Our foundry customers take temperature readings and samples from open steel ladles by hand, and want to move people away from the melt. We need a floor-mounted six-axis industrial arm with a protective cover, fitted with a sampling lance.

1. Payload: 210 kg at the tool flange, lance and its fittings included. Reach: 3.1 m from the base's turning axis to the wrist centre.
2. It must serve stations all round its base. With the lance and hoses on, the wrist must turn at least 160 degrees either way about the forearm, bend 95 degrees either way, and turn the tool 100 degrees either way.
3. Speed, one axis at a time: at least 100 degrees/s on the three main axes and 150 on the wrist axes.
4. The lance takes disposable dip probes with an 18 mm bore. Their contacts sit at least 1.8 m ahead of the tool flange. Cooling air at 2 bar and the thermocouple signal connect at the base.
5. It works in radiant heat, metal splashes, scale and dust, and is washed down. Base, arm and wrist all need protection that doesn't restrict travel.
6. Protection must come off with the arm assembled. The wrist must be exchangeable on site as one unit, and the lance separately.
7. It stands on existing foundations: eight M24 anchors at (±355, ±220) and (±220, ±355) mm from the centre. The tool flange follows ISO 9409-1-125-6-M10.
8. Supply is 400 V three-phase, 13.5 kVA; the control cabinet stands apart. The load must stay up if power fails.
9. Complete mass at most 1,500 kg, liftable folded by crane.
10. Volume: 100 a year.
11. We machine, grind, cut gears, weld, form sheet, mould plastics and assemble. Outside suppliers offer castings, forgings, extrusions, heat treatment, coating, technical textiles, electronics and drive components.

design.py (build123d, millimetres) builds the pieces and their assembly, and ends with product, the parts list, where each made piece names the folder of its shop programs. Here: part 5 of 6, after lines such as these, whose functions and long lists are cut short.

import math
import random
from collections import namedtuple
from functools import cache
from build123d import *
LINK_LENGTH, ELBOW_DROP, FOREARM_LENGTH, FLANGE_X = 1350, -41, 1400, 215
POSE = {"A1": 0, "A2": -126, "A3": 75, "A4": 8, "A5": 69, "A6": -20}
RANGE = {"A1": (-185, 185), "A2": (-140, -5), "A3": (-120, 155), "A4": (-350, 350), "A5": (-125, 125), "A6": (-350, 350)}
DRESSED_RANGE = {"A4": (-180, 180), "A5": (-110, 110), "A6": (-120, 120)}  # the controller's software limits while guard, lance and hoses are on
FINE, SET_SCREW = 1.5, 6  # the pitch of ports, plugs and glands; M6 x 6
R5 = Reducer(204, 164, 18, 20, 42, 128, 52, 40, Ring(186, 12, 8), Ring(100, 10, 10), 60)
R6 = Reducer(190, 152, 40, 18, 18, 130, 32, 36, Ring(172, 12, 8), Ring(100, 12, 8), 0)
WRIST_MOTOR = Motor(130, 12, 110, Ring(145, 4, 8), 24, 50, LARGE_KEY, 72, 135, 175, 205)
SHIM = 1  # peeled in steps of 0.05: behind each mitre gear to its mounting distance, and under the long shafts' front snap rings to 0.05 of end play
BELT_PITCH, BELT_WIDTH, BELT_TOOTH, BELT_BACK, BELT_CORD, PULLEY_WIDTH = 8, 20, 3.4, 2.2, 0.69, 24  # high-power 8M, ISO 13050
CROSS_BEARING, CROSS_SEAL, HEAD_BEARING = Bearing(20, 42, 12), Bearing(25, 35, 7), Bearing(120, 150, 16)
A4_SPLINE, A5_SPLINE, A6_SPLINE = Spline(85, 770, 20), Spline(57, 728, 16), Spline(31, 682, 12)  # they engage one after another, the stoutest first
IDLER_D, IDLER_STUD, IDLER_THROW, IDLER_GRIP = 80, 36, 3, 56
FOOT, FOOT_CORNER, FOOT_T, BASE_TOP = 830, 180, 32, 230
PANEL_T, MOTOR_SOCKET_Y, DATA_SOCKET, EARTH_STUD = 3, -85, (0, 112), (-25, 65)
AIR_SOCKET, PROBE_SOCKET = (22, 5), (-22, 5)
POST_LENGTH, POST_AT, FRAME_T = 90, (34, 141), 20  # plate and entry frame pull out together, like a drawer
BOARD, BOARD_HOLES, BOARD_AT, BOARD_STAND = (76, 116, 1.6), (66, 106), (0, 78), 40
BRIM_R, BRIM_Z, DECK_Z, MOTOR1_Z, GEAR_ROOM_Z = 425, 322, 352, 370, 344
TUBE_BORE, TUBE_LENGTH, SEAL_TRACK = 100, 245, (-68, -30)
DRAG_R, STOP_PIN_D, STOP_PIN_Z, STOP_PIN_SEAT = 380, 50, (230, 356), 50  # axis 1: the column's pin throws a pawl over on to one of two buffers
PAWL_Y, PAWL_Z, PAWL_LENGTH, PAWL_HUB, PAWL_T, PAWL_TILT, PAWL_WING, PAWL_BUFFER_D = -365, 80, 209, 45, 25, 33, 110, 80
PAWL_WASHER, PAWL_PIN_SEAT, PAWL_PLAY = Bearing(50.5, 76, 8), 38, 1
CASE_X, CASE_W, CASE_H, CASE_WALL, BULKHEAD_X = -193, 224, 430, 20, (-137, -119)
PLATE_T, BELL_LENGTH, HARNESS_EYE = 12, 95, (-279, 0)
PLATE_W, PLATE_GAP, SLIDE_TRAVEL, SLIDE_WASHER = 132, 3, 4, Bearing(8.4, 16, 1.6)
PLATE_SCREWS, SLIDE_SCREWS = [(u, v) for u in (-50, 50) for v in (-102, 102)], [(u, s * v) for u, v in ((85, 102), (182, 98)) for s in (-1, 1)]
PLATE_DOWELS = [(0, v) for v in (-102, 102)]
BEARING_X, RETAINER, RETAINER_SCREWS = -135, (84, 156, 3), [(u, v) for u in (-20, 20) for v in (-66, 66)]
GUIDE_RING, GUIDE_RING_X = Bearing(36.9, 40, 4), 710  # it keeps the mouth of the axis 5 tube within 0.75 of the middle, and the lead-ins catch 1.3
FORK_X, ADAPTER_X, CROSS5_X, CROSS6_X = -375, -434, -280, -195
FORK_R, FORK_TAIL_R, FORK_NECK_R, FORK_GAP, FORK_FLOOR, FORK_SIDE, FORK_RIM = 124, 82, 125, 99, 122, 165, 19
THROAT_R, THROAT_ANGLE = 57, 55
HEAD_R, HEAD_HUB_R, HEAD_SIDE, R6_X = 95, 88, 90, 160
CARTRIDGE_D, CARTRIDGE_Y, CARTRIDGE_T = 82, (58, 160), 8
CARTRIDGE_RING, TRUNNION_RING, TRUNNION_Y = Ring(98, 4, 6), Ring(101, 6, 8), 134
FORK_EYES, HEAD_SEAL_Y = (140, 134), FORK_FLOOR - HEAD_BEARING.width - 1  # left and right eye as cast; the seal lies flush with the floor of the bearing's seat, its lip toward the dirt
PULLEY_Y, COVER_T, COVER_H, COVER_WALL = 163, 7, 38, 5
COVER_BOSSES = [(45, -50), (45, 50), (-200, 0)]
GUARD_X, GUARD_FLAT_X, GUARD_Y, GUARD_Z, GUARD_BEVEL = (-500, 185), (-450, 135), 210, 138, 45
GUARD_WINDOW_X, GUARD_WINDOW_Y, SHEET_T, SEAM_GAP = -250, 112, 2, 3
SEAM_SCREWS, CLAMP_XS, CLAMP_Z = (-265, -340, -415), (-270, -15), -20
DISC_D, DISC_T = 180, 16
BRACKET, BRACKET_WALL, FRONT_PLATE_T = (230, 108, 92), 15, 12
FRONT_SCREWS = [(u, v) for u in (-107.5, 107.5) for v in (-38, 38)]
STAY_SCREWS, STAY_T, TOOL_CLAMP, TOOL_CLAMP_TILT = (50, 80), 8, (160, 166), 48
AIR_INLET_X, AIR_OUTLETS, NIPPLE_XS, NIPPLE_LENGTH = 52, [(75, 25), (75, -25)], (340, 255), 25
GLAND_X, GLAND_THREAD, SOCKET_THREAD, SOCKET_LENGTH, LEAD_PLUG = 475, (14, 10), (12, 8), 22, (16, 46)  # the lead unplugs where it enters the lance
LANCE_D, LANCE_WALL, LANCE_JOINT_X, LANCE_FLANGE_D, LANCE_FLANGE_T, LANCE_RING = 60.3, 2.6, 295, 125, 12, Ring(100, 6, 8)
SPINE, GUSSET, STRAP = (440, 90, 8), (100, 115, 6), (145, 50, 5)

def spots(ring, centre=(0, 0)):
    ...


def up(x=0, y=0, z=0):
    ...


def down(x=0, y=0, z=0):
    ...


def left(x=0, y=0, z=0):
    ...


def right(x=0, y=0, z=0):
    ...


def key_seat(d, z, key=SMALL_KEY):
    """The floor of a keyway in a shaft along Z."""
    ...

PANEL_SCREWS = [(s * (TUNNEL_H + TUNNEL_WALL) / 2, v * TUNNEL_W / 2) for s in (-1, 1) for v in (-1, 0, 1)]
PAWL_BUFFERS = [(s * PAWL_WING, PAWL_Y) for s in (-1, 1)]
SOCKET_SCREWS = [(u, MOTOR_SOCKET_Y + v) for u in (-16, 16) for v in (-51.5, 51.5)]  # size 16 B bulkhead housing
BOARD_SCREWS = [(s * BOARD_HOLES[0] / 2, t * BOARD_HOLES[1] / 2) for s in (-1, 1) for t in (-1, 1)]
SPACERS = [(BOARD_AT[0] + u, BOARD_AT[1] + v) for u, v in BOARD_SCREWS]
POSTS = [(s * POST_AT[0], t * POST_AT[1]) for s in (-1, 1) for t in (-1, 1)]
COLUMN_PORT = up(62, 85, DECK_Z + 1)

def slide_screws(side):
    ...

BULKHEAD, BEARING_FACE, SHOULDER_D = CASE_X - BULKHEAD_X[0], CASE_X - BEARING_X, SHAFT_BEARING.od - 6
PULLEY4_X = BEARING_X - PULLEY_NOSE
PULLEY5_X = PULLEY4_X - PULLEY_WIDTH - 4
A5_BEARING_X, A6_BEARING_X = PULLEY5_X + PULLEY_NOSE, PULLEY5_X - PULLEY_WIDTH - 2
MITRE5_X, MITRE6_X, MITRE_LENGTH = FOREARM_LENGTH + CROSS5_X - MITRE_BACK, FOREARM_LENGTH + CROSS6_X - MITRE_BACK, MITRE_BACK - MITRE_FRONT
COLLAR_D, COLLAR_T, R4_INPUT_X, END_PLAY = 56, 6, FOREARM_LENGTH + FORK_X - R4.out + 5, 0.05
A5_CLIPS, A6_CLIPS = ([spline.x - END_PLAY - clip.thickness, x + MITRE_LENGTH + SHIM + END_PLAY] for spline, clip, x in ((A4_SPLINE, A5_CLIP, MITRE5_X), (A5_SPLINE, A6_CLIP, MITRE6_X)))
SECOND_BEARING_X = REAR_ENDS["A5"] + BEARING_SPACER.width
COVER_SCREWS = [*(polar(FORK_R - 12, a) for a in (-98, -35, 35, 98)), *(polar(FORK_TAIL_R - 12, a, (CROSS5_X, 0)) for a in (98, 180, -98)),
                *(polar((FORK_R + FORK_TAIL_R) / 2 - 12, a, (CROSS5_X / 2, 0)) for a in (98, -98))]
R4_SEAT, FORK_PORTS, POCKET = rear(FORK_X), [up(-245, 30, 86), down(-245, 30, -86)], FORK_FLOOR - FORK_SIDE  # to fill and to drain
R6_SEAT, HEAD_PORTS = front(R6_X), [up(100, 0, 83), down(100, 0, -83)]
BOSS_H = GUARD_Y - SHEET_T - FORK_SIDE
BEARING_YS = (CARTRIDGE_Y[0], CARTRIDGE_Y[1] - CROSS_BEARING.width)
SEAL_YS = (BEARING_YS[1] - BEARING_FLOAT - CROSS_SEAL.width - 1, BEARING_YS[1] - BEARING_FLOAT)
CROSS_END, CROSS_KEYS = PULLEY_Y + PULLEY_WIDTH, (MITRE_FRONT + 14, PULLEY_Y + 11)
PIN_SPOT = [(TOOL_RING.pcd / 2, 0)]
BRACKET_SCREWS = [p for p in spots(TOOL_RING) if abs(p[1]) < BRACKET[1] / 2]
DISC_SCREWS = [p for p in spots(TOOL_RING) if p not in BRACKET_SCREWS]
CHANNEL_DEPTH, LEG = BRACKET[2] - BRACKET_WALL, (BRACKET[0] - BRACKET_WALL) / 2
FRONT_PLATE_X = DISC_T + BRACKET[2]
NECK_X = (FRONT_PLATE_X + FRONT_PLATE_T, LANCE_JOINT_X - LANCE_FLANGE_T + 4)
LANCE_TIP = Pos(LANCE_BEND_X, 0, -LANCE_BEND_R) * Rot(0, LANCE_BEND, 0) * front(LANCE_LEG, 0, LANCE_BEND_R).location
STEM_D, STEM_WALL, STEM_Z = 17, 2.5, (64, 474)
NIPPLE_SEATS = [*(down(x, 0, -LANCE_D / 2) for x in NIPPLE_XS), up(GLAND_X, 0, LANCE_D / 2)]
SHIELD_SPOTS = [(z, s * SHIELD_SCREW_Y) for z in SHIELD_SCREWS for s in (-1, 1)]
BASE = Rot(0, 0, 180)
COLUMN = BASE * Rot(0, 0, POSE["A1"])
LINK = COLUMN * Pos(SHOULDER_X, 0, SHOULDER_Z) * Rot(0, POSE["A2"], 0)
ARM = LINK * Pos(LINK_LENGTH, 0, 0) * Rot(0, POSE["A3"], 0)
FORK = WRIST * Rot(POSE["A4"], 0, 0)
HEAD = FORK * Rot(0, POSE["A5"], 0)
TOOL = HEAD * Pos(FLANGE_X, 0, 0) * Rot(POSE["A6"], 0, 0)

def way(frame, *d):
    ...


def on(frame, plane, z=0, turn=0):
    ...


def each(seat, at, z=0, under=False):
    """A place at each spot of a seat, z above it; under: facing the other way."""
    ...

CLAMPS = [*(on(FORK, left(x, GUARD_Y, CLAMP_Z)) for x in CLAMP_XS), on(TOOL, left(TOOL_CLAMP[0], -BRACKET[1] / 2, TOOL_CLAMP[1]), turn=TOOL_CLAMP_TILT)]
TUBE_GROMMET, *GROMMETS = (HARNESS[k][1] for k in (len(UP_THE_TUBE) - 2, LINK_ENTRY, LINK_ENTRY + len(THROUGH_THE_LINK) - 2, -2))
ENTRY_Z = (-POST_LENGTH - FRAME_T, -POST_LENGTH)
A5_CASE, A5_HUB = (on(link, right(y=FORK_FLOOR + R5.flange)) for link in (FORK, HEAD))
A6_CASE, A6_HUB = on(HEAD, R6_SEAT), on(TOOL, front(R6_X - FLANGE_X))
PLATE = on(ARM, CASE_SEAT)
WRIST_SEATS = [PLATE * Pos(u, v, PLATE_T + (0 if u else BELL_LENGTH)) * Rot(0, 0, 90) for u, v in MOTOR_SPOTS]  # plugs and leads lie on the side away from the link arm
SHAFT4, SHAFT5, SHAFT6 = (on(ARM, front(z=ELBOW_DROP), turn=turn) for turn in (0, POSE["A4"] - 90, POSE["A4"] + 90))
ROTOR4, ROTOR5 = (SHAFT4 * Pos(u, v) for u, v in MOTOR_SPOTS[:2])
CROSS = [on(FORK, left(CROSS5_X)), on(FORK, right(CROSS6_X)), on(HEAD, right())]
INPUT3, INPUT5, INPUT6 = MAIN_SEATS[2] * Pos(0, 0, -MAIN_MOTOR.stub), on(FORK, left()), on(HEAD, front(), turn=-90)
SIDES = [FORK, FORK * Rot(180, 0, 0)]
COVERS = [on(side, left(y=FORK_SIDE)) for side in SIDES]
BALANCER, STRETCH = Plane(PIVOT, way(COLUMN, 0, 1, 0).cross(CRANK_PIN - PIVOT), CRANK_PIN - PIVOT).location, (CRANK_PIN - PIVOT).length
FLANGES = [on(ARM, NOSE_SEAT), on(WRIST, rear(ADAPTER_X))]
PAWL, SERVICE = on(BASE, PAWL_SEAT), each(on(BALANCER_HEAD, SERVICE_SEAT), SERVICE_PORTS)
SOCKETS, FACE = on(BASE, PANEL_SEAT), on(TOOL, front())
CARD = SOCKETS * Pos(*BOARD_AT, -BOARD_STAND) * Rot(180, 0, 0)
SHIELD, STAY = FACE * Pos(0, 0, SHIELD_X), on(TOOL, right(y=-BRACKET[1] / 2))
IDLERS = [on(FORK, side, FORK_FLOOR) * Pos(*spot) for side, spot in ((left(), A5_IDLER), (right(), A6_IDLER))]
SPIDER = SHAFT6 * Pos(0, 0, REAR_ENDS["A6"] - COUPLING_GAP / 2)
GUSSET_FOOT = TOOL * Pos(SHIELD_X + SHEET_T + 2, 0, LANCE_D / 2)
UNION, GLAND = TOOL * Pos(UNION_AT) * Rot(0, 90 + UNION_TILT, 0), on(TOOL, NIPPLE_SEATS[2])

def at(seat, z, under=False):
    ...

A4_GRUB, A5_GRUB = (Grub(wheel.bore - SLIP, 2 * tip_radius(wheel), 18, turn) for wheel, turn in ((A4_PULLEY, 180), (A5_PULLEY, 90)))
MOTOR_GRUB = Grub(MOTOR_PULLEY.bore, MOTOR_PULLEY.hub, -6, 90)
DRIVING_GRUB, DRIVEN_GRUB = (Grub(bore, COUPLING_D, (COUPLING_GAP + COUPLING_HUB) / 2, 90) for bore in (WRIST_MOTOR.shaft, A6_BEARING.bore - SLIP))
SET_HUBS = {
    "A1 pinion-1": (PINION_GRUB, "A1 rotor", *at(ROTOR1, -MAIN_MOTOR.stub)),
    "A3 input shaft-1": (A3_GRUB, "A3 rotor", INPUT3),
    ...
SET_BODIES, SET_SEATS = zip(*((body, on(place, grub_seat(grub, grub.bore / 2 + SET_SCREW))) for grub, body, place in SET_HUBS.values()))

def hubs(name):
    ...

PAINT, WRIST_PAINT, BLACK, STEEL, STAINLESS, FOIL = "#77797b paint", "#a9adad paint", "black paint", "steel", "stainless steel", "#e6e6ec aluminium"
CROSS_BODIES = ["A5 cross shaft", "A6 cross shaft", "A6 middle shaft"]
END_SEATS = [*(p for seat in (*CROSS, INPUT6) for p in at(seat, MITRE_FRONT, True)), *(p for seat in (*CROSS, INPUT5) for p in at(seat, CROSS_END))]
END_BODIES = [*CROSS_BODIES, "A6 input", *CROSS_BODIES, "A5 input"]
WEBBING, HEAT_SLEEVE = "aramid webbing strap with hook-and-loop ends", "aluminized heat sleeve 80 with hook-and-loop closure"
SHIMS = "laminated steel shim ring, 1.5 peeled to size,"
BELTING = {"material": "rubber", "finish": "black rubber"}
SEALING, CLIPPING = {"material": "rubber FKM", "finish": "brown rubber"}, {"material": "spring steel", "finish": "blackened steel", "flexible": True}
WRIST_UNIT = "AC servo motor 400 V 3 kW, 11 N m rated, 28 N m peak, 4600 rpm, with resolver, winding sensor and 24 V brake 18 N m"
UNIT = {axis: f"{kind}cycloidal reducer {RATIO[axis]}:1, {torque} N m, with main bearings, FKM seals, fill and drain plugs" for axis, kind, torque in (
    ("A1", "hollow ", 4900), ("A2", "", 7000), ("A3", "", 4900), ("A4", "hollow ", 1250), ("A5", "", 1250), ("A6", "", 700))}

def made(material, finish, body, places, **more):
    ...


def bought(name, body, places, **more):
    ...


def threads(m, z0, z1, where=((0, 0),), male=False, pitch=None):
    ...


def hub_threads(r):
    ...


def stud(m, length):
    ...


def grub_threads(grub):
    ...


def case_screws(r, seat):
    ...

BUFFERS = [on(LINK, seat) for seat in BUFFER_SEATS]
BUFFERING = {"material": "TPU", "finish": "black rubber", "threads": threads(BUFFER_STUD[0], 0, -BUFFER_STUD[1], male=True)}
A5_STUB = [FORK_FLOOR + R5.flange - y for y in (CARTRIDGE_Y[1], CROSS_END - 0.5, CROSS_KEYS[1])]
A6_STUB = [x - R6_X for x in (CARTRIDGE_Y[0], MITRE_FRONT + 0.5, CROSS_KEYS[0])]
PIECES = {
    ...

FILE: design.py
    "A5 snap ring": bought("snap ring SW 30", "A5 shaft", [p for x in A5_CLIPS for p in at(SHAFT5, x)], **CLIPPING),
    "A6 snap ring": bought("snap ring SW 17", "A6 shaft", [p for x in A6_CLIPS for p in at(SHAFT6, x)], **CLIPPING),
    "Pulley snap ring": bought("snap ring SB 55", "A4 shaft", at(SHAFT4, A5_BEARING_X - END_PLAY, True), **CLIPPING),
    "A5 spline bearing inner ring": bought("ball bearing 61706-2RS, 30 x 37 x 4", "A5 shaft", at(SHAFT5, A4_SPLINE.x), finish=STEEL),
    "A5 spline bearing outer ring": bought("ball bearing 61706-2RS, 30 x 37 x 4", "A4 shaft", at(SHAFT5, A4_SPLINE.x), finish=STEEL),
    "A6 spline bearing inner ring": bought("ball bearing 61703-2RS, 17 x 23 x 4", "A6 shaft", at(SHAFT6, A5_SPLINE.x), finish=STEEL),
    "A6 spline bearing outer ring": bought("ball bearing 61703-2RS, 17 x 23 x 4", "A5 shaft", at(SHAFT6, A5_SPLINE.x), finish=STEEL),
    "A5 rear bearing inner ring": bought("ball bearing 61907-2RS, 35 x 55 x 10", "A5 shaft", at(SHAFT5, A5_BEARING_X), finish=STEEL),
    "A5 rear bearing outer ring": bought("ball bearing 61907-2RS, 35 x 55 x 10", "A4 shaft", at(SHAFT5, A5_BEARING_X), finish=STEEL),
    "A6 rear bearing inner ring": bought("ball bearing 61804-2RS, 20 x 32 x 7", "A6 shaft", at(SHAFT6, A6_BEARING_X), finish=STEEL),
    "A6 rear bearing outer ring": bought("ball bearing 61804-2RS, 20 x 32 x 7", "A5 shaft", at(SHAFT6, A6_BEARING_X), finish=STEEL),
    "A6 second bearing inner ring": bought("ball bearing 61704-2Z, 20 x 27 x 4", "A6 shaft", at(SHAFT6, SECOND_BEARING_X), finish=STEEL),
    "A6 second bearing outer ring": bought("ball bearing 61704-2Z, 20 x 27 x 4", "A5 shaft", at(SHAFT6, SECOND_BEARING_X), finish=STEEL),
    "Bearing spacer": bought("spacer tube 20 x 22 x 105", "A6 shaft", at(SHAFT6, SECOND_BEARING_X, True), finish=STEEL),
    "Guide ring": bought("slit guide ring 36.9 x 40 x 4", "A5 shaft", at(SHAFT5, GUIDE_RING_X), material="PTFE", finish="brown plastic", flexible=True),
    "Shaft bearing inner ring": bought("ball bearing 61910-2RS, 50 x 72 x 12", "A4 shaft", at(SHAFT4, BEARING_X), finish=STEEL),
    "Shaft bearing outer ring": bought("ball bearing 61910-2RS, 50 x 72 x 12", "arm", at(SHAFT4, BEARING_X), finish=STEEL),
    "Bearing retainer": made("steel DC01", "zinc steel", "arm", at(PLATE, BEARING_FACE)),
    "Retainer screw, thread lock": bought("ISO7380 M6x12", "arm", each(PLATE, RETAINER_SCREWS, BEARING_FACE + RETAINER[2])),
    "Hub spacer": bought("spacer ring 20 x 23.5 x 8", "A6 shaft", at(SHAFT6, A6_BEARING_X, True), finish=STEEL),
    "A4 pulley": bought("toothed pulley 8M, pitch 8, 42 teeth, finish-bored 50 S7 and 55 K7", *hubs("A4 pulley"), threads=grub_threads(A4_GRUB), material="steel C45", finish=STEEL),
    "A5 pulley": bought("toothed pulley 8M, pitch 8, 42 teeth, finish-bored 35 S7 and 32 K7", *hubs("A5 pulley"), threads=grub_threads(A5_GRUB), material="steel C45", finish=STEEL),
    "Motor pulley": bought("toothed pulley 8M, pitch 8, 25 teeth, bore 24", *hubs("Motor pulley"), threads=grub_threads(MOTOR_GRUB), material="aluminium 7075-T6", finish="aluminium"),
    "Motor belt": bought("high-power toothed belt HTD 544-8M-20, pitch 8", "arm", [on(SHAFT4, up(z=x), -PULLEY_WIDTH / 2, turn) for x, turn in ((PULLEY4_X, 180), (PULLEY5_X, 0))], **BELTING),
    "Motor plate": made("aluminium 6061-T6", "aluminium", "arm", [PLATE]),
    "Plate dowel": bought("ISO2338 8x20", "arm", each(PLATE, PLATE_DOWELS, -12)),
    "Plate screw": bought("ISO4762 M8x25", "arm", each(PLATE, PLATE_SCREWS, PLATE_T)),
    "Gap strip": bought("self-adhesive foam strip 12 x 4", "arm", each(PLATE, [(side * (PLATE_W / 2 + 2), 0) for side in (1, -1)]), material="foam", finish="black rubber"),
    "A4 motor slide": made("aluminium 6061-T6", "aluminium", "arm", [PLATE]),
    "A5 motor slide": made("aluminium 6061-T6", "aluminium", "arm", [PLATE]),
    "Slide washer": bought("ISO7089 M8", "arm", each(PLATE, slide_screws(1) + slide_screws(-1), PLATE_T)),
    "Slide screw": bought("ISO4762 M8x30", "arm", each(PLATE, slide_screws(1) + slide_screws(-1), PLATE_T + SLIDE_WASHER.width)),
    "Motor bell": made("aluminium 6061-T6", "aluminium", "arm", at(PLATE, PLATE_T)),
    "Driven hub": bought("servo coupling hub, size 24, bore 20 S7", *hubs("Driven hub"), threads=grub_threads(DRIVEN_GRUB), material="aluminium 7075-T6", finish="aluminium"),
    "Coupling spider": bought("servo coupling spider, size 24, 98 Shore A, 60 N m", "A6 shaft", [SPIDER], material="TPU", finish="red plastic"),
    "Driving hub": bought("servo coupling hub, size 24, bore 24", *hubs("Driving hub"), threads=grub_threads(DRIVING_GRUB), material="aluminium 7075-T6", finish="aluminium"),
    "Set screw, thread lock": bought("ISO4026 M6x6", SET_BODIES, SET_SEATS),
    "Wrist motor stator": bought(WRIST_UNIT, "arm", WRIST_SEATS, grams=6200, finish=BLACK),
    "Wrist motor rotor": bought(WRIST_UNIT, ["A4 rotor", "A5 rotor", "A6 shaft"],
        at(ROTOR4, CASE_X - PLATE_T, True) + at(ROTOR5, CASE_X - PLATE_T, True) + at(SHAFT6, CASE_X - PLATE_T - BELL_LENGTH, True), grams=2600, finish=STEEL),
    "Wrist motor brake": bought(WRIST_UNIT, "arm", WRIST_SEATS, grams=1400, finish=BLACK),
    "Wrist motor resolver": bought(WRIST_UNIT, "arm", WRIST_SEATS, grams=300, finish=BLACK),
    "Wrist motor screw": bought("ISO4762 M8x25", "arm", [p for s in WRIST_SEATS[:2] for p in each(s, spots(WRIST_MOTOR.ring), WRIST_MOTOR.flange)]),
    "Bell screw": bought("ISO4762 M8x120", "arm", each(WRIST_SEATS[2], spots(WRIST_MOTOR.ring), WRIST_MOTOR.flange)),
    "Wrist fork": made("aluminium A356", WRIST_PAINT, "fork", [FORK]),
    "Throat buffer": bought("bonded stop pad 40 x 70 x 4 FKM", "fork", [side * Pos(CROSS6_X, 0, 0) * Rot(0, THROAT_ANGLE, 0) * Pos(-22, 0, THROAT_R) for side in SIDES],
        material="rubber FKM", finish="light grey rubber"),
    "Wrist head": made("aluminium A356", WRIST_PAINT, "head", [HEAD]),
    "A5 reducer case": bought(UNIT["A5"], "fork", [A5_CASE], grams=3400, finish="blackened steel"),
    "A5 reducer output": bought(UNIT["A5"], "head", [A5_HUB], grams=6000, finish=STEEL),
    "A5 reducer input": bought(UNIT["A5"], "A5 input", [A5_CASE], grams=700, finish=STEEL, threads=threads(6, A5_STUB[1], A5_STUB[1] + 12)),
    "A5 case screw": bought("ISO4762 M8x35", "fork", each(A5_CASE, spots(R5.case_ring), 0, True)),
    "A5 carrier screw": bought("ISO4762 M10x80", "head", each(A5_HUB, spots(R5.hub_ring), R5.out - R5.grip, True)),
    "A6 reducer case": bought(UNIT["A6"], "head", [A6_CASE], grams=2900, finish="blackened steel"),
    "A6 reducer output": bought(UNIT["A6"], "tool", [A6_HUB], grams=5300, finish=STEEL, threads=hub_threads(R6)),
    "A6 reducer input": bought(UNIT["A6"], "A6 input", at(INPUT6, R6_X), grams=850, finish=STEEL, threads=threads(6, A6_STUB[1], A6_STUB[1] + 12)),
    "A6 case screw": bought("ISO4762 M8x35", "head", case_screws(R6, A6_CASE)),
    "Bearing cartridge": made("aluminium 7075-T6", "aluminium", "fork", CROSS[:2]),
    "Cartridge screw": bought("ISO4762 M6x20", "fork", [p for s in CROSS[:2] for p in each(s, spots(CARTRIDGE_RING), FORK_FLOOR + CARTRIDGE_T)]),
    "Trunnion": made("steel C45", STEEL, "head", CROSS[2:]),
    "Trunnion screw": bought("ISO4762 M8x60", "head", each(CROSS[2], spots(TRUNNION_RING), TRUNNION_Y)),
    "Head bearing inner ring": bought("ball bearing 61824-2RS, 120 x 150 x 16", "head", at(CROSS[2], FORK_FLOOR, True), finish=STEEL),
    "Head bearing outer ring": bought("ball bearing 61824-2RS, 120 x 150 x 16", "fork", at(CROSS[2], FORK_FLOOR, True), finish=STEEL),
    "Head seal": bought("radial shaft seal 120 x 140 x 7 FKM", "fork", at(CROSS[2], HEAD_SEAL_Y, True), **SEALING),
    "Cross shaft": made("alloy steel 42CrMo4", STEEL, CROSS_BODIES, CROSS),
    "Cross bearing inner ring": bought("ball bearing 6004-2RS C3, 20 x 42 x 12", CROSS_BODIES * 2, [p for z in BEARING_YS for s in CROSS for p in at(s, z)], finish=STEEL),
    "Cross bearing outer ring": bought("ball bearing 6004-2RS C3, 20 x 42 x 12", ["fork", "fork", "head"] * 2, [p for z in BEARING_YS for s in CROSS for p in at(s, z)], finish=STEEL),
    "Cross seal": bought("radial shaft seal 25 x 35 x 7 FKM", ["fork", "fork", "head"], [p for s in CROSS for p in at(s, SEAL_YS[0] + CROSS_SEAL.width, True)], **SEALING),
    "Cross key": bought("parallel key DIN 6885 A 6 x 6 x 16", CROSS_BODIES * 2, [s * key_seat(CROSS_BEARING.bore, z) for z in CROSS_KEYS for s in CROSS], finish=STEEL),
    "Cross shim": bought(f"{SHIMS} 20 x 28 with keyway", END_BODIES[:4], [p for s in (*CROSS, INPUT6) for p in at(s, CARTRIDGE_Y[0] - SHIM)], finish=STEEL),
    "A5 shim": bought(f"{SHIMS} 30 x 47", "A5 shaft", [p for x in (0, MITRE_LENGTH) for p in at(SHAFT5, MITRE5_X + x)], finish=STEEL),
    "A6 shim": bought(f"{SHIMS} 17 x 30", "A6 shaft", [p for x in (0, MITRE_LENGTH) for p in at(SHAFT6, MITRE6_X + x)], finish=STEEL),
    "Mitre gear": bought("ground mitre bevel gear, module 3, 25 teeth, bore 20", END_BODIES[:4], [*CROSS, INPUT6], material="case-hardening steel 16MnCr5", finish=STEEL),
    "A5 mitre gear": bought("ground mitre bevel gear, module 3, 25 teeth, bore 30, keyway 8 DIN 6885-3", "A5 shaft", at(SHAFT5, FOREARM_LENGTH + CROSS5_X, True),
        material="case-hardening steel 16MnCr5", finish=STEEL),
    "A6 mitre gear": bought("ground mitre bevel gear, module 3, 25 teeth, bore 17", "A6 shaft", at(SHAFT6, FOREARM_LENGTH + CROSS6_X, True),
        material="case-hardening steel 16MnCr5", finish=STEEL),
    "Pulley": bought("toothed pulley 8M, pitch 8, 30 teeth, bore 20", END_BODIES[4:], [p for s in (*CROSS, INPUT5) for p in at(s, PULLEY_Y)], material="aluminium 7075-T6",
        finish="aluminium"),
    "End washer": bought("end washer 6.4 x 24 x 2", END_BODIES, END_SEATS, finish=STEEL),
    "End screw, thread lock": bought("ISO7380 M6x12", END_BODIES, [s * Pos(0, 0, 2) for s in END_SEATS]),
    "A5 belt": bought("high-power toothed belt HTD 824-8M-20, pitch 8", "fork", [on(FORK, left(), PULLEY_Y + PULLEY_WIDTH / 2)], **BELTING),
    "A6 belt": bought("high-power toothed belt HTD 656-8M-20, pitch 8", "fork", [on(FORK, right(), PULLEY_Y + PULLEY_WIDTH / 2)], **BELTING),
    "Idler stud": bought("eccentric tension roller 80 x 24, ball bearings", "fork", IDLERS, material="aluminium 7075-T6", finish="aluminium"),
    "Idler roller": bought("eccentric tension roller 80 x 24, ball bearings", ["A5 idler", "A6 idler"], IDLERS, material="aluminium 7075-T6", finish="aluminium"),
    "Idler screw": bought("ISO4762 M8x70", "fork", [s * Pos(IDLER_THROW, 0, IDLER_GRIP) for s in IDLERS]),
    "Belt cover": made("aluminium A356", WRIST_PAINT, "fork", COVERS),
    "Belt cover screw": bought("ISO4762 M6x20", "fork", [p for s in COVERS for p in each(s, COVER_SCREWS, COVER_T)]),
    "Tool flange": made("alloy steel 42CrMo4", STEEL, "tool", [FACE]),
    "Tool flange screw": bought("ISO4762 M8x35", "tool", each(FACE, spots(R6.hub_ring), -9)),
    "Connector plate": made("steel DC01", "zinc steel", "base", [SOCKETS]),
    "Connector plate screw": bought("ISO7380 M6x12", "base", each(SOCKETS, PANEL_SCREWS, PANEL_T)),
    "Motor connector": bought("modular power connector 16 B, 500 V 40 A, with brake contacts and earth", "base", each(SOCKETS, [(0, MOTOR_SOCKET_Y)], PANEL_T), grams=450,
        finish="grey paint"),
    "Connector screw": bought("ISO4762 M4x12", "base", each(SOCKETS, SOCKET_SCREWS, PANEL_T + 5)),
    "Connector nut": bought("ISO4032 M4", "base", each(SOCKETS, SOCKET_SCREWS, 0, True)),
    "Data connector": bought("panel socket M23, 24 V supply and data", "base", each(SOCKETS, [DATA_SOCKET], PANEL_T), grams=70, finish="nickel", threads=stud(25, 14)),
    "Data connector nut": bought("lock nut M25 x 1.5", "base", each(SOCKETS, [DATA_SOCKET], 0, True), threads=threads(25, 0, 4, pitch=FINE), finish=STEEL),
    "Air inlet": bought("bulkhead hose fitting M12 x 1.5", "base", each(SOCKETS, [AIR_SOCKET], PANEL_T), finish="nickel", threads=stud(12, 14)),
    "Probe connector": bought("panel connector M12, thermocouple contacts", "base", each(SOCKETS, [PROBE_SOCKET], PANEL_T), finish="nickel", threads=stud(12, 14)),
    "Bulkhead nut": bought("lock nut M12 x 1.5", "base", each(SOCKETS, [AIR_SOCKET, PROBE_SOCKET], 0, True), threads=threads(12, 0, 6, pitch=FINE), finish="nickel"),
    "Earth stud": bought("ISO7380 M6x12", "base", each(SOCKETS, [EARTH_STUD], PANEL_T)),
    "Earth lug": bought("toothed ring terminal M6, angled", "base", each(SOCKETS, [EARTH_STUD], 0, True), material="copper", finish="nickel"),
    "Earth nut": bought("ISO4032 M6", "base", each(SOCKETS, [EARTH_STUD], -1, True)),
    "Board spacer": bought("hexagon spacer M3 x 40", "base", each(SOCKETS, SPACERS, 0, True), finish="brass", threads=threads(3, 0, BOARD_STAND)),
    "Resolver board": made("FR4", "green plastic", "base", [CARD]),
    "Board screw": bought("ISO4762 M3x8", "base", each(SOCKETS, SPACERS, PANEL_T) + each(CARD, BOARD_SCREWS, BOARD[2])),
    "Guard half": made("stainless steel 304", "#8c8884 stainless steel", "fork", SIDES),
    "Guard screw, thread lock": bought("ISO7380 M8x12", "fork", [p for s in COVERS for p in each(s, COVER_BOSSES, BOSS_H + SHEET_T)], finish=STAINLESS),
    "Seam strip": made("stainless steel 304", STAINLESS, "fork", [p for s in SIDES for p in at(s, SHEET_T - GUARD_Z)]),
    "Seam screw, thread lock": bought("ISO4762 M6x8", "fork", [p for s in SIDES for p in each(s, [(x, 0) for x in SEAM_SCREWS], -GUARD_Z, True)], finish=STAINLESS),
    "Hose clamp": bought("pipe clamp 80 with M8 foot", ["fork", "fork", "tool"], CLAMPS, finish="zinc steel", threads=threads(8, 0, 13)),
    "Clamp screw, thread lock": bought("ISO7380 M8x12", "fork", [p for s in CLAMPS[:2] for p in at(s, -SHEET_T, True)]),
    "Tool clamp screw, thread lock": bought("ISO7380 M8x20", "tool", at(CLAMPS[2], -STAY_T, True)),
    "Tool dowel": bought("ISO2338 10x30", "tool", each(FACE, PIN_SPOT, -12)),
    "Tool disc": made("aluminium 7075-T6", "aluminium", "tool", [FACE]),
    "Disc screw": bought("ISO4762 M10x30", "tool", each(FACE, DISC_SCREWS, DISC_T)),
    "Tool bracket": made("aluminium 6061-T6", "#92969b aluminium", "tool", at(FACE, DISC_T)),
    "Bracket screw": bought("ISO4762 M10x45", "tool", each(FACE, BRACKET_SCREWS, DISC_T + BRACKET_WALL)),
    "Air coupling": bought("bulkhead quick coupling M12 x 1.5 for cooling air", "tool", [on(TOOL, up(AIR_INLET_X, 0, BRACKET[0] / 2))], finish=STAINLESS,
        threads=stud(12, 27)),
    "Air branch": bought("Y branch, M12 x 1.5 to two 8 hoses", "tool", [on(TOOL, down(AIR_INLET_X, 0, BRACKET[0] / 2 - BRACKET_WALL))], material="aluminium 6061-T6",
        finish="aluminium", threads=threads(12, 0, 15, pitch=FINE)),
    "Air fitting": bought("through fitting M12 x 1.5 for 8 hose", "tool", [on(TOOL, down(x, y, -BRACKET[0] / 2)) for x, y in AIR_OUTLETS], finish=STAINLESS,
        threads=stud(12, 24)),
    "Hose union": bought("straight union for 8 hose", "tool", [UNION], material="stainless steel 304", finish=STAINLESS),
    "Clamp stay": made("stainless steel 304", STAINLESS, "tool", [STAY]),
    "Stay screw": bought("ISO4762 M6x20", "tool", each(STAY, [(x, LEG) for x in STAY_SCREWS], STAY_T)),
    "Front plate": made("stainless steel 304", STAINLESS, "tool", at(FACE, FRONT_PLATE_X)),
    "Front plate screw": bought("ISO4762 M8x25", "tool", each(FACE, FRONT_SCREWS, NECK_X[0])),
    "Lance neck": made("stainless steel 304", "#5f5953 stainless steel", "tool", at(FACE, NECK_X[0])),
    "Lance flange": made("stainless steel 304", "#8a8279 stainless steel", "tool", at(FACE, LANCE_JOINT_X, True) + at(FACE, LANCE_JOINT_X)),
    "Lance screw": bought("ISO4762 M8x35", "tool", each(FACE, spots(LANCE_RING), LANCE_JOINT_X + LANCE_FLANGE_T)),
    "Lance nut": bought("ISO4032 M8", "tool", each(FACE, spots(LANCE_RING), LANCE_JOINT_X - LANCE_FLANGE_T, True)),
    "Lance": made("stainless steel 304", "#8a8279 stainless steel", "tool", [TOOL]),
    "Probe holder": made("stainless steel 304", STAINLESS, "tool", [TOOL * LANCE_TIP]),
    "Probe stem": made("stainless steel 304", STAINLESS, "tool", [TOOL * LANCE_TIP]),
    "Contact block": bought("contact block for dip thermocouple probes, M14 x 1.5", "tool", at(TOOL * LANCE_TIP, STEM_Z[1]), grams=70, finish=STAINLESS,
        threads=stud(14, 12)),
    "Lance nipple": bought("weld-in compression nipple 8", "tool", [on(TOOL, seat) for seat in NIPPLE_SEATS[:2]], material="stainless steel 304", finish=STAINLESS),
    "Lance gland": bought("weld-in sealing gland for 6 cable, FKM, 10 bar, M14 x 1.5", "tool", [GLAND], material="stainless steel 304", finish=STAINLESS,
        threads=threads(GLAND_THREAD[0], NIPPLE_LENGTH, NIPPLE_LENGTH - GLAND_THREAD[1] - 3, male=True, pitch=FINE)),
    "Lance socket": bought("socket M12 with thermocouple contacts, on a union nut M14 x 1.5", "tool", at(GLAND, NIPPLE_LENGTH), grams=35, finish="nickel",
        threads=threads(GLAND_THREAD[0], -GLAND_THREAD[1], 0, pitch=FINE) + threads(SOCKET_THREAD[0], SOCKET_LENGTH, SOCKET_LENGTH - SOCKET_THREAD[1] - 2, male=True, pitch=1)),
    "Lead plug": bought("keyed cable plug M12 with thermocouple contacts", "tool", at(GLAND, NIPPLE_LENGTH + SOCKET_LENGTH), grams=30, finish="nickel",
        threads=threads(SOCKET_THREAD[0], -SOCKET_THREAD[1], 0, pitch=1)),
    "Lance band": bought("refractory felt band, green, wound on", "tool", [TOOL], material="felt", finish="#6f7f48 felt", grams=1500),
    "Shield spine": made("stainless steel 304", STAINLESS, "tool", at(SHIELD, -SPINE[2])),
    "Left shield": made("stainless steel 304", "#9a9a9a stainless steel", "tool", [SHIELD]),
    "Right shield": made("stainless steel 304", "#9a9a9a stainless steel", "tool", [SHIELD]),
    "Shield screw, thread lock": bought("ISO7380 M8x10", "tool", each(SHIELD, SHIELD_SPOTS, SHEET_T), finish=STAINLESS),
    "Gusset": made("stainless steel 304", "#8a8279 stainless steel", "tool", [on(GUSSET_FOOT, right(y=GUSSET[2] / 2))]),
    "Gusset strap": made("stainless steel 304", STAINLESS, "tool",
        [GUSSET_FOOT * Plane((GUSSET[0] / 2 + 3, 0, GUSSET[1] / 2 + 3), (GUSSET[0] - 6, 0, 6 - GUSSET[1]), (GUSSET[1] - 6, 0, GUSSET[0] - 6)).location]),
    "Base skirt": made("fabric", FOIL, "column", [COLUMN]),
    "Column cover": made("fabric", FOIL, "column", [COLUMN]),
    "Arm sleeve": made("fabric", FOIL, "link", [COLUMN]),

    "Elbow hood": made("fabric", FOIL, "arm", [ARM]),
    "Brim strap": bought(WEBBING, "column", [COLUMN], material="fabric", finish=FOIL),
    "Link strap": bought(WEBBING, "link", [LINK], material="fabric", finish=FOIL),
    "Neck strap": bought(WEBBING, "arm", [ARM], material="fabric", finish=FOIL),
    "Forearm hose sleeve": bought(HEAT_SLEEVE, "fork", [Location()], material="fabric", finish=FOIL, grams=500),
    "Wrist hose sleeve": bought(HEAT_SLEEVE, "fork", [Location()], material="fabric", finish=FOIL, grams=400),
    "Stop pin": made("alloy steel 42CrMo4", STEEL, "column", [COLUMN * Pos(0, DRAG_R)]),
    "Stop buffer": bought("polyurethane buffer 63 x 50 on a steel plate with stud M12", "link", BUFFERS, **BUFFERING),
    "Stop pawl": made("wear steel 450 HB", "zinc steel", "pawl", [on(PAWL, up(), PAWL_WASHER.width + PAWL_PLAY / 2, PAWL_TILT)]),
    "Pawl pin": made("alloy steel 42CrMo4", STEEL, "base", [PAWL]),
    "Pawl washer": bought("spacer washer 50.5 x 76 x 8", "base", [PAWL], finish="zinc steel"),
    "Pawl buffer": bought("polyurethane buffer 80 x 50 between steel plates, with stud M12", "base", each(BASE, PAWL_BUFFERS, FOOT_T), **BUFFERING),
    "Grease plug": bought("taper screw plug DIN 906 M20 x 1.5", ["column", "fork", "fork", "head", "head"],
        [on(link, port) for link, ports in ((COLUMN, [COLUMN_PORT]), (FORK, FORK_PORTS), (HEAD, HEAD_PORTS)) for port in ports], finish="zinc steel", threads=stud(20, 10)),
    "Entry grommet": bought("split cable entry frame 296 x 86 with 14 slit rubber grommets", "base", [SOCKETS], material="PA6-GF30", finish="black plastic"),
    "Frame post": bought("hexagon spacer M4 x 90", "base", each(SOCKETS, POSTS, 0, True), finish="zinc steel", threads=threads(4, 0, POST_LENGTH)),
    "Post screw": bought("ISO4762 M4x12", "base", each(SOCKETS, POSTS, PANEL_T)),
    "Frame screw": bought("ISO4762 M4x30", "base", each(SOCKETS, POSTS, ENTRY_Z[0], True)),
    "Tube grommet": bought("slit strain-relief grommet 100, 14 holes", "column", [TUBE_GROMMET], material="rubber NBR", finish="black rubber"),
    "Tube liner": bought("edge grommet 100", "column", at(COLUMN, MOTOR1_Z - TUBE_LENGTH), material="rubber NBR", finish="black rubber"),
    "Harness grommet": bought("slit strain-relief grommet 100, 10 holes", ["link", "link", "arm"], GROMMETS, material="rubber NBR", finish="black rubber"),
}


def placed(name, shape):
    return [place * shape for place in PIECES[name].places]


def copies(*names):
    """The copies of pieces; a name with numbers, ("Pulley", 1, 2), gives only those."""
    return [f"{n}-{k}" for n, *ks in ((name, *range(1, len(PIECES[name].places) + 1)) if isinstance(name, str) else name for name in names) for k in ks]


# Order of assembly

def put(frame, direction, travel, *names):
    return {"put": copies(*names), "from": way(frame, *direction), "travel": travel}


def sidelong(seat, name, count, before=0):
    """A ring of screws or nuts round a tube: each half comes in from its own side."""
    halves = (range(1, count // 2 + 1), range(count // 2 + 1, count + 1))
    return [{"put": [f"{name}-{before + k}" for k in half], "path": [way(seat, 0, 0, 50), way(seat, 0, side, 0)]} for half, side in zip(halves, (300, -300))]


def first(*names):
    return {"put": copies(*names)}


def wound(*names):
    # belts are looped on slack and then tightened; covers and sleeves are wrapped round and closed with hook-and-loop tape
    return {"put": copies(*names), "in_place": "wound"}


def aside(name, frame, direction, travel, *steps):
    """A group that is built on the bench and then fitted."""
    return {"group": name, "steps": list(steps)}, {"put": [f"@{name}"], "from": way(frame, *direction), "travel": travel}


def reducer(axis):
    return [f"{axis} reducer {part}" for part in ("case", "output", "input")]


def motor(size, k):
    return [(f"{size} motor {part}", k) for part in ("stator", "rotor", "brake", "resolver")]


def bearing(name, k=1):
    return (f"{name} bearing inner ring", k), (f"{name} bearing outer ring", k)


AHEAD, BEHIND, LEFT, RIGHT, ABOVE, BELOW = (1, 0, 0), (-1, 0, 0), (0, 1, 0), (0, -1, 0), (0, 0, 1), (0, 0, -1)


def locked(copy):
    """Runs a hub's set screw in."""
    k, (grub, _, place) = list(SET_HUBS).index(copy), SET_HUBS[copy]
    return put(SET_SEATS[k], ABOVE, (grub.hub - grub.bore) / 2 + 4, ("Set screw, thread lock", k + 1))


def cartridge(k, housing, *before):
    seat = CROSS[k - 1]
    return aside(f"cartridge {k}", seat, ABOVE, 200, first(housing), *before, put(seat, BELOW, 40, *bearing("Cross", k)), put(seat, ABOVE, 40, ("Cross seal", k)),
                 put(seat, ABOVE, 170, ("Cross shaft", k)), put(seat, ABOVE, 50, *bearing("Cross", k + 3)), put(seat, AHEAD, 80, ("Cross key", k, k + 3)), put(seat, BELOW, 50, ("Cross shim", k)),
                 put(seat, BELOW, 50, ("Mitre gear", k)), put(seat, BELOW, 20, ("End washer", k)), put(seat, BELOW, 20, ("End screw, thread lock", k)))


def sprung_on(name):
    return {"put": copies(name), "in_place": "opened"}


def pulley_steps(k, seat):
    return [put(seat, ABOVE, 40, (name, n)) for name, n in (("Pulley", k), ("End washer", k + 4), ("End screw, thread lock", k + 4))]


BALANCER_STEPS = [
    first("Balancer head"), put(BALANCER, BELOW, 60, "Rod seal"), put(BALANCER, BELOW, 60, "Rod bush"), put(BALANCER, BELOW, 20, "Barrel O-ring"),
    put(BALANCER, ABOVE, 20, "Rod wiper"), put(BALANCER, ABOVE, 400, "Balancer rod"),  # its flats pass no seal
    *aside("piston", BALANCER, BELOW, 60, first("Balancer piston"), put(BALANCER, BELOW, 30, "Piston seal"), sprung_on("Back-up ring"), put(BALANCER, ABOVE, 20, "Piston O-ring")),
    locked("Balancer piston-1"),
    put(BALANCER, BELOW, 300, "Balancer barrel"), put(BALANCER, ABOVE, 80, "Head screw"), put(BALANCER, BELOW, 30, "Balancer cap"), put(BALANCER, BELOW, 50, "Cap screw"),
    put(BALANCER, BELOW, 400, "Port washer"), put(BALANCER, BELOW, 400, "Accumulator"),
    put(BALANCER, BELOW, 40, "Breather"), put(BALANCER, BELOW, 40, ("Balancer eye", 1)), locked("Balancer eye-1"), put(BALANCER, ABOVE, 40, ("Balancer eye", 2)), locked("Balancer eye-2"),
    put(BALANCER, AHEAD, 50, ("Filling plug", 1)), put(BALANCER, BEHIND, 50, ("Filling plug", 2)), put(BALANCER, RIGHT, 30, "Pressure gauge", "Charging coupling", "Burst disc")]
SHAFT_STEPS = [
    first("A4 shaft"), put(ARM, AHEAD, 30, "Large shaft seal"), put(ARM, AHEAD, 30, "Large needle bearing"), put(SHAFT4, AHEAD, 20, "A4 key"),
    put(ARM, BEHIND, 320, *reducer("A4")), sprung_on("A4 snap ring"),
    *aside("A5 shaft", ARM, AHEAD, 360, first("A5 shaft"), put(ARM, AHEAD, 30, "Small shaft seal"), put(ARM, AHEAD, 30, "Small needle bearing")),
    put(ARM, BEHIND, 60, *bearing("A5 spline")), sprung_on(("A5 snap ring", 1)), put(ARM, AHEAD, 100, "Large thrust bearing"), put(ARM, AHEAD, 100, ("A5 shim", 1)),
    put(SHAFT5, AHEAD, 130, "A5 key"), put(ARM, AHEAD, 100, "A5 mitre gear"), put(ARM, AHEAD, 100, ("A5 shim", 2)), sprung_on(("A5 snap ring", 2)),
    put(ARM, AHEAD, 490, "A6 shaft"), put(ARM, BEHIND, 60, *bearing("A6 spline")), sprung_on(("A6 snap ring", 1)), put(ARM, AHEAD, 50, "Small thrust bearing"),
    put(ARM, AHEAD, 50, ("A6 shim", 1)), put(SHAFT6, AHEAD, 130, "A6 key"), put(ARM, AHEAD, 50, "A6 mitre gear"), put(ARM, AHEAD, 50, ("A6 shim", 2)), sprung_on(("A6 snap ring", 2))]
TUBE_PACK_STEPS = [
    first("A4 rear shaft"), put(ARM, BEHIND, 50, *bearing("Shaft")), put(ARM, BEHIND, 50, "Bearing retainer"), put(ARM, BEHIND, 50, "A4 pulley"), locked("A4 pulley-1"),
    put(ARM, BEHIND, 30, *bearing("A5 rear")), sprung_on("Pulley snap ring"), *aside("A5 tube", ARM, AHEAD, 1000, first("A5 rear shaft"), sprung_on("Guide ring")),
    put(ARM, AHEAD, 1050, "A6 rear shaft"), put(ARM, BEHIND, 170, *bearing("A6 second")), put(ARM, BEHIND, 170, "Bearing spacer"),
    *aside("A5 pulley", ARM, BEHIND, 50, first("A5 pulley"), put(ARM, AHEAD, 50, *bearing("A6 rear"))), locked("A5 pulley-1"),
    put(ARM, BEHIND, 50, "Hub spacer"), put(ARM, BEHIND, 50, "Driven hub"), locked("Driven hub-1")]
WRIST_STEPS = [
    first("Wrist fork"), put(FORK, AHEAD, 320, "Throat buffer"), *aside("shafts", FORK, BEHIND, 200, *SHAFT_STEPS), put(FORK, BEHIND, 60, "A4 case screw"),
    *aside("adapter", FORK, BEHIND, 330, first("Wrist adapter"), put(FORK, BEHIND, 30, "Guide pin")), put(FORK, BEHIND, 60, "A4 hub screw"),
    *cartridge(1, ("Bearing cartridge", 1)), put(FORK, LEFT, 80, ("Cartridge screw", 1, 2, 3, 4)),
    *cartridge(2, ("Bearing cartridge", 2)), put(FORK, RIGHT, 80, ("Cartridge screw", 5, 6, 7, 8)),
    put(FORK, AHEAD, 260, "Wrist head"), put(FORK, LEFT, 100, *reducer("A5")), put(FORK, LEFT, 80, "A5 case screw"), put(FORK, LEFT, 120, "A5 carrier screw"),
    put(FORK, RIGHT, 80, "Head seal"), *cartridge(3, "Trunnion", put(FORK, LEFT, 80, *bearing("Head"))), put(FORK, RIGHT, 120, "Trunnion screw"),
    *aside("flange drive", HEAD, AHEAD, 160, first(*reducer("A6")), *(put(HEAD, BEHIND, 40, (name, 4)) for name in ("Cross shim", "Mitre gear", "End washer", "End screw, thread lock"))),
    put(HEAD, AHEAD, 60, "A6 case screw"), put(HEAD, AHEAD, 30, "Tool flange"), put(HEAD, AHEAD, 60, "Tool flange screw"),
    *(step for k, seat in enumerate((*CROSS, INPUT5), 1) for step in pulley_steps(k, seat)), wound("A5 belt"), wound("A6 belt"),
    *(put(seat, ABOVE, 100, *((name, k) for name in names)) for k, seat in enumerate(IDLERS, 1) for names in (("Idler stud", "Idler roller"), ("Idler screw",))),
    *(put(seat, ABOVE, 80, ("Grease plug", k)) for k, seat in enumerate(PIECES["Grease plug"].places[1:], 2)),
    put(FORK, LEFT, 50, ("Belt cover", 1)), put(FORK, LEFT, 60, ("Belt cover screw", *range(1, 10))),
    put(FORK, RIGHT, 50, ("Belt cover", 2)), put(FORK, RIGHT, 60, ("Belt cover screw", *range(10, 19)))]
PANEL_STEPS = [
    first("Connector plate"), put(SOCKETS, ABOVE, 40, "Motor connector"), put(SOCKETS, ABOVE, 40, "Connector screw"), put(SOCKETS, BELOW, 30, "Connector nut"),
    put(SOCKETS, ABOVE, 40, "Data connector", "Air inlet", "Probe connector", "Earth stud"), put(SOCKETS, BELOW, 30, "Earth lug"),
    put(SOCKETS, BELOW, 30, "Data connector nut", "Bulkhead nut", "Earth nut"), put(SOCKETS, BELOW, 30, "Board spacer"),
    put(SOCKETS, ABOVE, 40, ("Board screw", 1, 2, 3, 4)), put(SOCKETS, BELOW, 20, "Resolver board"), put(SOCKETS, BELOW, 20, ("Board screw", 5, 6, 7, 8)),
    put(SOCKETS, BELOW, 60, "Frame post"), put(SOCKETS, ABOVE, 40, "Post screw"), put(SOCKETS, BELOW, 20, "Entry grommet"), put(SOCKETS, BELOW, 40, "Frame screw")]
LANCE_STEPS = [
    first("Lance"), put(TOOL, BEHIND, 260, "Shield spine"), put(TOOL, BEHIND, 20, ("Lance flange", 2)), put(TOOL, ABOVE, 280, "Gusset"), put(TOOL, (1, 0, 1), 200, "Gusset strap"),
    put(TOOL * LANCE_TIP, ABOVE, 30, "Probe holder"), put(TOOL * LANCE_TIP, ABOVE, 30, "Probe stem"), put(TOOL, BELOW, 30, ("Lance nipple", 1)), put(TOOL, ABOVE, 30, "Lance gland"),
    put(TOOL * LANCE_TIP, ABOVE, 30, "Contact block"), put(TOOL, ABOVE, 30, "Lance socket")]  # the block is screwed in while its lead's other end is still free


ORDER = [  # the base is on an open stand until the column is screwed on from below; pilots and covers are fitted with flange sealant
    *aside("base and column", BASE, ABOVE, 50, first("Base"), put(BASE, ABOVE, 40, "Lifting eye", "Pawl buffer"),
           *(put(BASE, RIGHT, 120, name) for name in ("Pawl washer", "Stop pawl", "Pawl pin")), put(BASE, ABOVE, 120, *reducer("A1")), put(BASE, ABOVE, 100, "A1 case screw"),
           put(BASE, ABOVE, 40, "A1 wheel"), put(BASE, ABOVE, 40, "Tube seal"),
           *aside("column", BASE, ABOVE, 60, first("Column"), put(BASE, BELOW, 70, "Stop pin"), put(BASE, ABOVE, 60, "Sling eye")),
           put(BASE, BELOW, 340, "A1 carrier screw", "Carrier plug"), put(BASE, ABOVE, 800, "Cable tube"), put(BASE, BELOW, 160, "Tube liner")),
    put(BASE, ABOVE, 600, "Tube grommet"),
    *aside("motor 1", BASE, ABOVE, 600, first(*motor("Main", 1)), put(BASE, BELOW, 60, "A1 pinion"), locked("A1 pinion-1")),
    put(BASE, ABOVE, 560, ("Main motor screw", 1, 2, 3, 4), ("Grease plug", 1)),
    put(COLUMN, RIGHT, 550, *reducer("A2")), put(COLUMN, RIGHT, 120, "A2 case screw"),
    put(COLUMN, LEFT, 400, *motor("Main", 2)), put(COLUMN, LEFT, 360, ("Main motor screw", 5, 6, 7, 8)),
    *aside("link", LINK, RIGHT, 450, first("Link arm"), *(put(seat, ABOVE, 270, ("Stop buffer", k)) for k, seat in enumerate(BUFFERS, 1))), put(LINK, RIGHT, 150, "A2 hub screw"),
    put(LINK, RIGHT, 130, "Shoulder cover"), put(LINK, RIGHT, 30, ("Hub cover screw, thread lock", *range(1, 7))), put(LINK, RIGHT, 80, "Balancer pin"),
    *aside("balancer", LINK, RIGHT, 300, *BALANCER_STEPS), put(LINK, RIGHT, 50, "Pin washer"), put(LINK, RIGHT, 130, "Pin screw, thread lock"),
    *aside("elbow", ARM, LEFT, 200, first("Arm housing"), put(ARM, RIGHT, 80, *reducer("A3")), put(ARM, RIGHT, 100, "A3 case screw")),
    put(ARM, RIGHT, 130, "A3 hub screw"), put(ARM, RIGHT, 20, "Elbow cover"), put(ARM, RIGHT, 30, ("Hub cover screw, thread lock", *range(7, 13))),
    *aside("motor 3", ARM, LEFT, 260, first(*motor("Main", 3)), put(ARM, RIGHT, 60, "A3 input shaft"), locked("A3 input shaft-1"), put(INPUT3, AHEAD, 150, "A3 key")),
    put(ARM, LEFT, 360, ("Main motor screw", 9, 10, 11, 12)),
    put(ARM, AHEAD, 40, "Nose dowel"),
    *aside("forearm", ARM, AHEAD, 30, first("Forearm tube"), put(ARM, AHEAD, 200, "Forearm steady"), put(ARM, BEHIND, 20, ("Forearm flange", 1)),
           put(ARM, AHEAD, 20, ("Forearm flange", 2)), put(ARM, BEHIND, 580, "Steady bush"), put(ARM, BELOW, 20, "Drain screw, thread lock")),
    *sidelong(FLANGES[0], "Forearm screw", 12), *aside("tube pack", ARM, BEHIND, 1020, *TUBE_PACK_STEPS), put(ARM, BEHIND, 130, "Retainer screw, thread lock"),
    *aside("wrist", ARM, AHEAD, 320, *WRIST_STEPS), *sidelong(FLANGES[1], "Forearm screw", 12, 12),  # on the guide pins, while each tube is turned from the elbow until its spline enters
    *(step for k in (1, 2) for step in aside(f"motor {k + 3}", ARM, BEHIND, 150, first(f"A{k + 3} motor slide"), put(ARM, BEHIND, 70, *motor("Wrist", k)),
                                             put(ARM, BEHIND, 230, ("Wrist motor screw", *range(4 * k - 3, 4 * k + 1))), put(ARM, AHEAD, 60, ("Motor pulley", k)), locked(f"Motor pulley-{k}"))),
    wound("Motor belt"), put(ARM, BEHIND, 230, "Slide washer"), put(ARM, BEHIND, 250, "Slide screw"),  # each slide is held inward to take its belt, then drawn out
    put(ARM, BEHIND, 200, "Coupling spider"), put(ARM, BEHIND, 240, "Plate dowel"),
    *aside("motor plate", ARM, BEHIND, 230, first("Motor plate"), put(ARM, ABOVE, 20, ("Gap strip", 1)), put(ARM, BELOW, 20, ("Gap strip", 2))),
    put(ARM, BEHIND, 250, "Plate screw"), put(ARM, BEHIND, 230, "Motor bell"),
    *aside("motor 6", ARM, BEHIND, 200, first(*motor("Wrist", 3)), put(ARM, AHEAD, 50, "Driving hub"), locked("Driving hub-1")), put(ARM, BEHIND, 320, "Bell screw"),
    put(LINK, LEFT, 45, ("Harness grommet", 1, 2)), put(ARM, BEHIND, 45, ("Harness grommet", 3)),
    *aside("connector plate", SOCKETS, ABOVE, 130, *PANEL_STEPS), put(SOCKETS, ABOVE, 40, "Connector plate screw"),  # wired outside, on the slack of the base's loop
    *aside("left guard", FORK, LEFT, 230, first(("Guard half", 1)), put(FORK, LEFT, 20, ("Hose clamp", 1, 2)), put(FORK, RIGHT, 240, "Clamp screw, thread lock")),
    put(FORK, LEFT, 120, ("Guard screw, thread lock", 1, 2, 3)), put(FORK, RIGHT, 240, "Seam strip"), put(FORK, RIGHT, 230, ("Guard half", 2)), put(FORK, RIGHT, 30, ("Guard screw, thread lock", 4, 5, 6)),
    put(FORK, BELOW, 20, ("Seam screw, thread lock", 1, 2, 3)), put(FORK, ABOVE, 20, ("Seam screw, thread lock", 4, 5, 6)),
    put(TOOL, AHEAD, 30, "Tool dowel"), put(TOOL, AHEAD, 40, "Tool disc"), put(TOOL, AHEAD, 50, "Disc screw"), put(TOOL, AHEAD, 30, "Tool bracket"), put(TOOL, AHEAD, 130, "Bracket screw"),
    put(TOOL, ABOVE, 40, "Air coupling"), {"put": ["Air branch-1"], "path": [way(TOOL, 0, 0, -15), way(TOOL, 90, 0, 0)]}, put(TOOL, BELOW, 40, "Air fitting"),
    *aside("neck", TOOL, AHEAD, 30, first("Front plate"), put(TOOL, AHEAD, 20, "Lance neck"), put(TOOL, AHEAD, 20, ("Lance flange", 1)),
           put(TOOL, BELOW, 30, ("Lance nipple", 2))), put(TOOL, AHEAD, 40, "Front plate screw"),
    *aside("lance", TOOL, AHEAD, 30, *LANCE_STEPS), *sidelong(FACE, "Lance screw", 6), *sidelong(FACE * Rot(0, 180, 0), "Lance nut", 6),
    put(TOOL, LEFT, 80, "Left shield"), put(TOOL, RIGHT, 80, "Right shield"), put(TOOL, AHEAD, 30, "Shield screw, thread lock"), put(TOOL, BELOW, 30, "Hose union"),
    put(TOOL, ABOVE, 30, "Lead plug"), put(TOOL, RIGHT, 40, "Clamp stay"), put(TOOL, RIGHT, 40, "Stay screw"),
    put(TOOL, LEFT, 120, ("Hose clamp", 3)), put(TOOL, RIGHT, 30, "Tool clamp screw, thread lock"),
    *(wound(name) for name in ("Lance band", "Brim strap", "Base skirt", "Column cover", "Link strap", "Arm sleeve", "Neck strap", "Elbow hood",
                               "Forearm hose sleeve", "Wrist hose sleeve"))]


# Joins and joints

def pairs(kind, some, others):
    a, b = copies(*some), copies(*others)
    return [[one, b[k % len(b)], kind] for k, one in enumerate(a)]


JOINS = [
    *pairs("weld", ["Forearm flange"], ["Forearm tube"]),  # TIG, through the whole wall, capped by a fillet of 4 whose toes are ground
    *pairs("weld", ["Forearm steady"], ["Forearm tube"]), *pairs("weld", ["Front plate", ("Lance flange", 1), ("Lance nipple", 2)], ["Lance neck"]),  # TIG fillets
    *pairs("weld", [("Lance flange", 2), "Shield spine", "Gusset", "Probe holder", ("Lance nipple", 1), "Lance gland"], ["Lance"]), *pairs("weld", ["Gusset strap"], ["Gusset"]),
    *pairs("weld", ["Probe stem"], ["Probe holder"]),
    *pairs("press", ["A1 wheel", "Tube seal"], ["A1 reducer input"]), *pairs("press", ["Cable tube", "Stop pin", ("Balancer pin", 1)], ["Column"]),
    *pairs("press", [("Balancer pin", 2), "Pawl pin"], ["Link arm", "Base"]), *pairs("press", ["Rod bush", "Rod seal", "Rod wiper"], ["Balancer head"]),
    *pairs("press", ["Steady bush", "Nose dowel"], ["Forearm steady", "Arm housing"]), *pairs("press", ["Guide pin", "Piston O-ring"], ["Wrist adapter", "Wrist adapter", "Balancer piston"]),
    *pairs("press", ["Carrier plug"], ["A1 reducer output"]), *pairs("press", ["Plate dowel"], ["Arm housing"]), *pairs("press", ["Tool dowel"], ["Tool flange"]),
    *pairs("press", ["Large needle bearing", "Large shaft seal", "A5 spline bearing outer ring"], ["A4 shaft"]),
    *pairs("press", ["Small needle bearing", "Small shaft seal", "A6 spline bearing outer ring"], ["A5 shaft"]),
    *pairs("press", ["A4 pulley", "A5 pulley", "Driven hub"], ["A4 rear shaft", "A5 rear shaft", "A6 rear shaft"]),
    *pairs("press", ["A5 rear bearing inner ring", "A6 rear bearing inner ring"], ["A5 rear shaft", "A6 rear shaft"]), *pairs("press", ["A6 second bearing inner ring"], ["A6 rear shaft"]),
    *pairs("press", ["A5 rear bearing outer ring", "A6 rear bearing outer ring"], ["A4 pulley", "A5 pulley"]),
    *pairs("press", ["Cross bearing inner ring"], ["Cross shaft"]), *pairs("press", ["Shaft bearing inner ring", "Head bearing inner ring"], ["A4 rear shaft", "Trunnion"]),
    *pairs("press", [("Cross bearing outer ring", 1, 2, 3), "Cross seal"], ["Bearing cartridge", "Trunnion"]), *pairs("press", ["Head seal"], ["Wrist fork"]),
    *pairs("press", ["Tube liner", "Tube grommet", "Harness grommet"], ["Cable tube", "Cable tube", "Link arm", "Link arm", "A5 motor slide"]),
    *pairs("glue", ["Throat buffer"], ["Wrist fork"]), *pairs("glue", ["Gap strip"], ["Motor plate"]),
    *pairs("tie", ["Lance band", "Brim strap", "Link strap", "Neck strap", "Neck strap"], ["Lance", "Column", "Link arm", "Forearm tube", "Forearm hose sleeve"]),
    *pairs("sew", ["Base skirt", "Column cover"], ["Brim strap"]), *pairs("sew", ["Column cover", "Link strap"], ["Arm sleeve"]),
    *pairs("sew", ["Arm sleeve", "Neck strap"], ["Elbow hood"]),  # the ring seams between the covers are hook-and-loop tape too
    *pairs("clamp", [("Hose clamp", 1, 2)], ["Forearm hose sleeve"]), *pairs("clamp", [("Hose clamp", 2, 3)], ["Wrist hose sleeve"])]


def hinge(name, parent, child, frame, axis=ABOVE):
    limits = {word: [end - POSE[name] for end in ends[name]] for word, ends in (("range", RANGE), ("software_limits", DRESSED_RANGE)) if name in ends}
    return {"name": name, "type": "hinge", "on": parent, "moves": child, "at": frame.position, "axis": way(frame, *axis), **limits}


def spindle(name, parent, frame, axis=ABOVE):
    return hinge(name, parent, name, frame, axis)
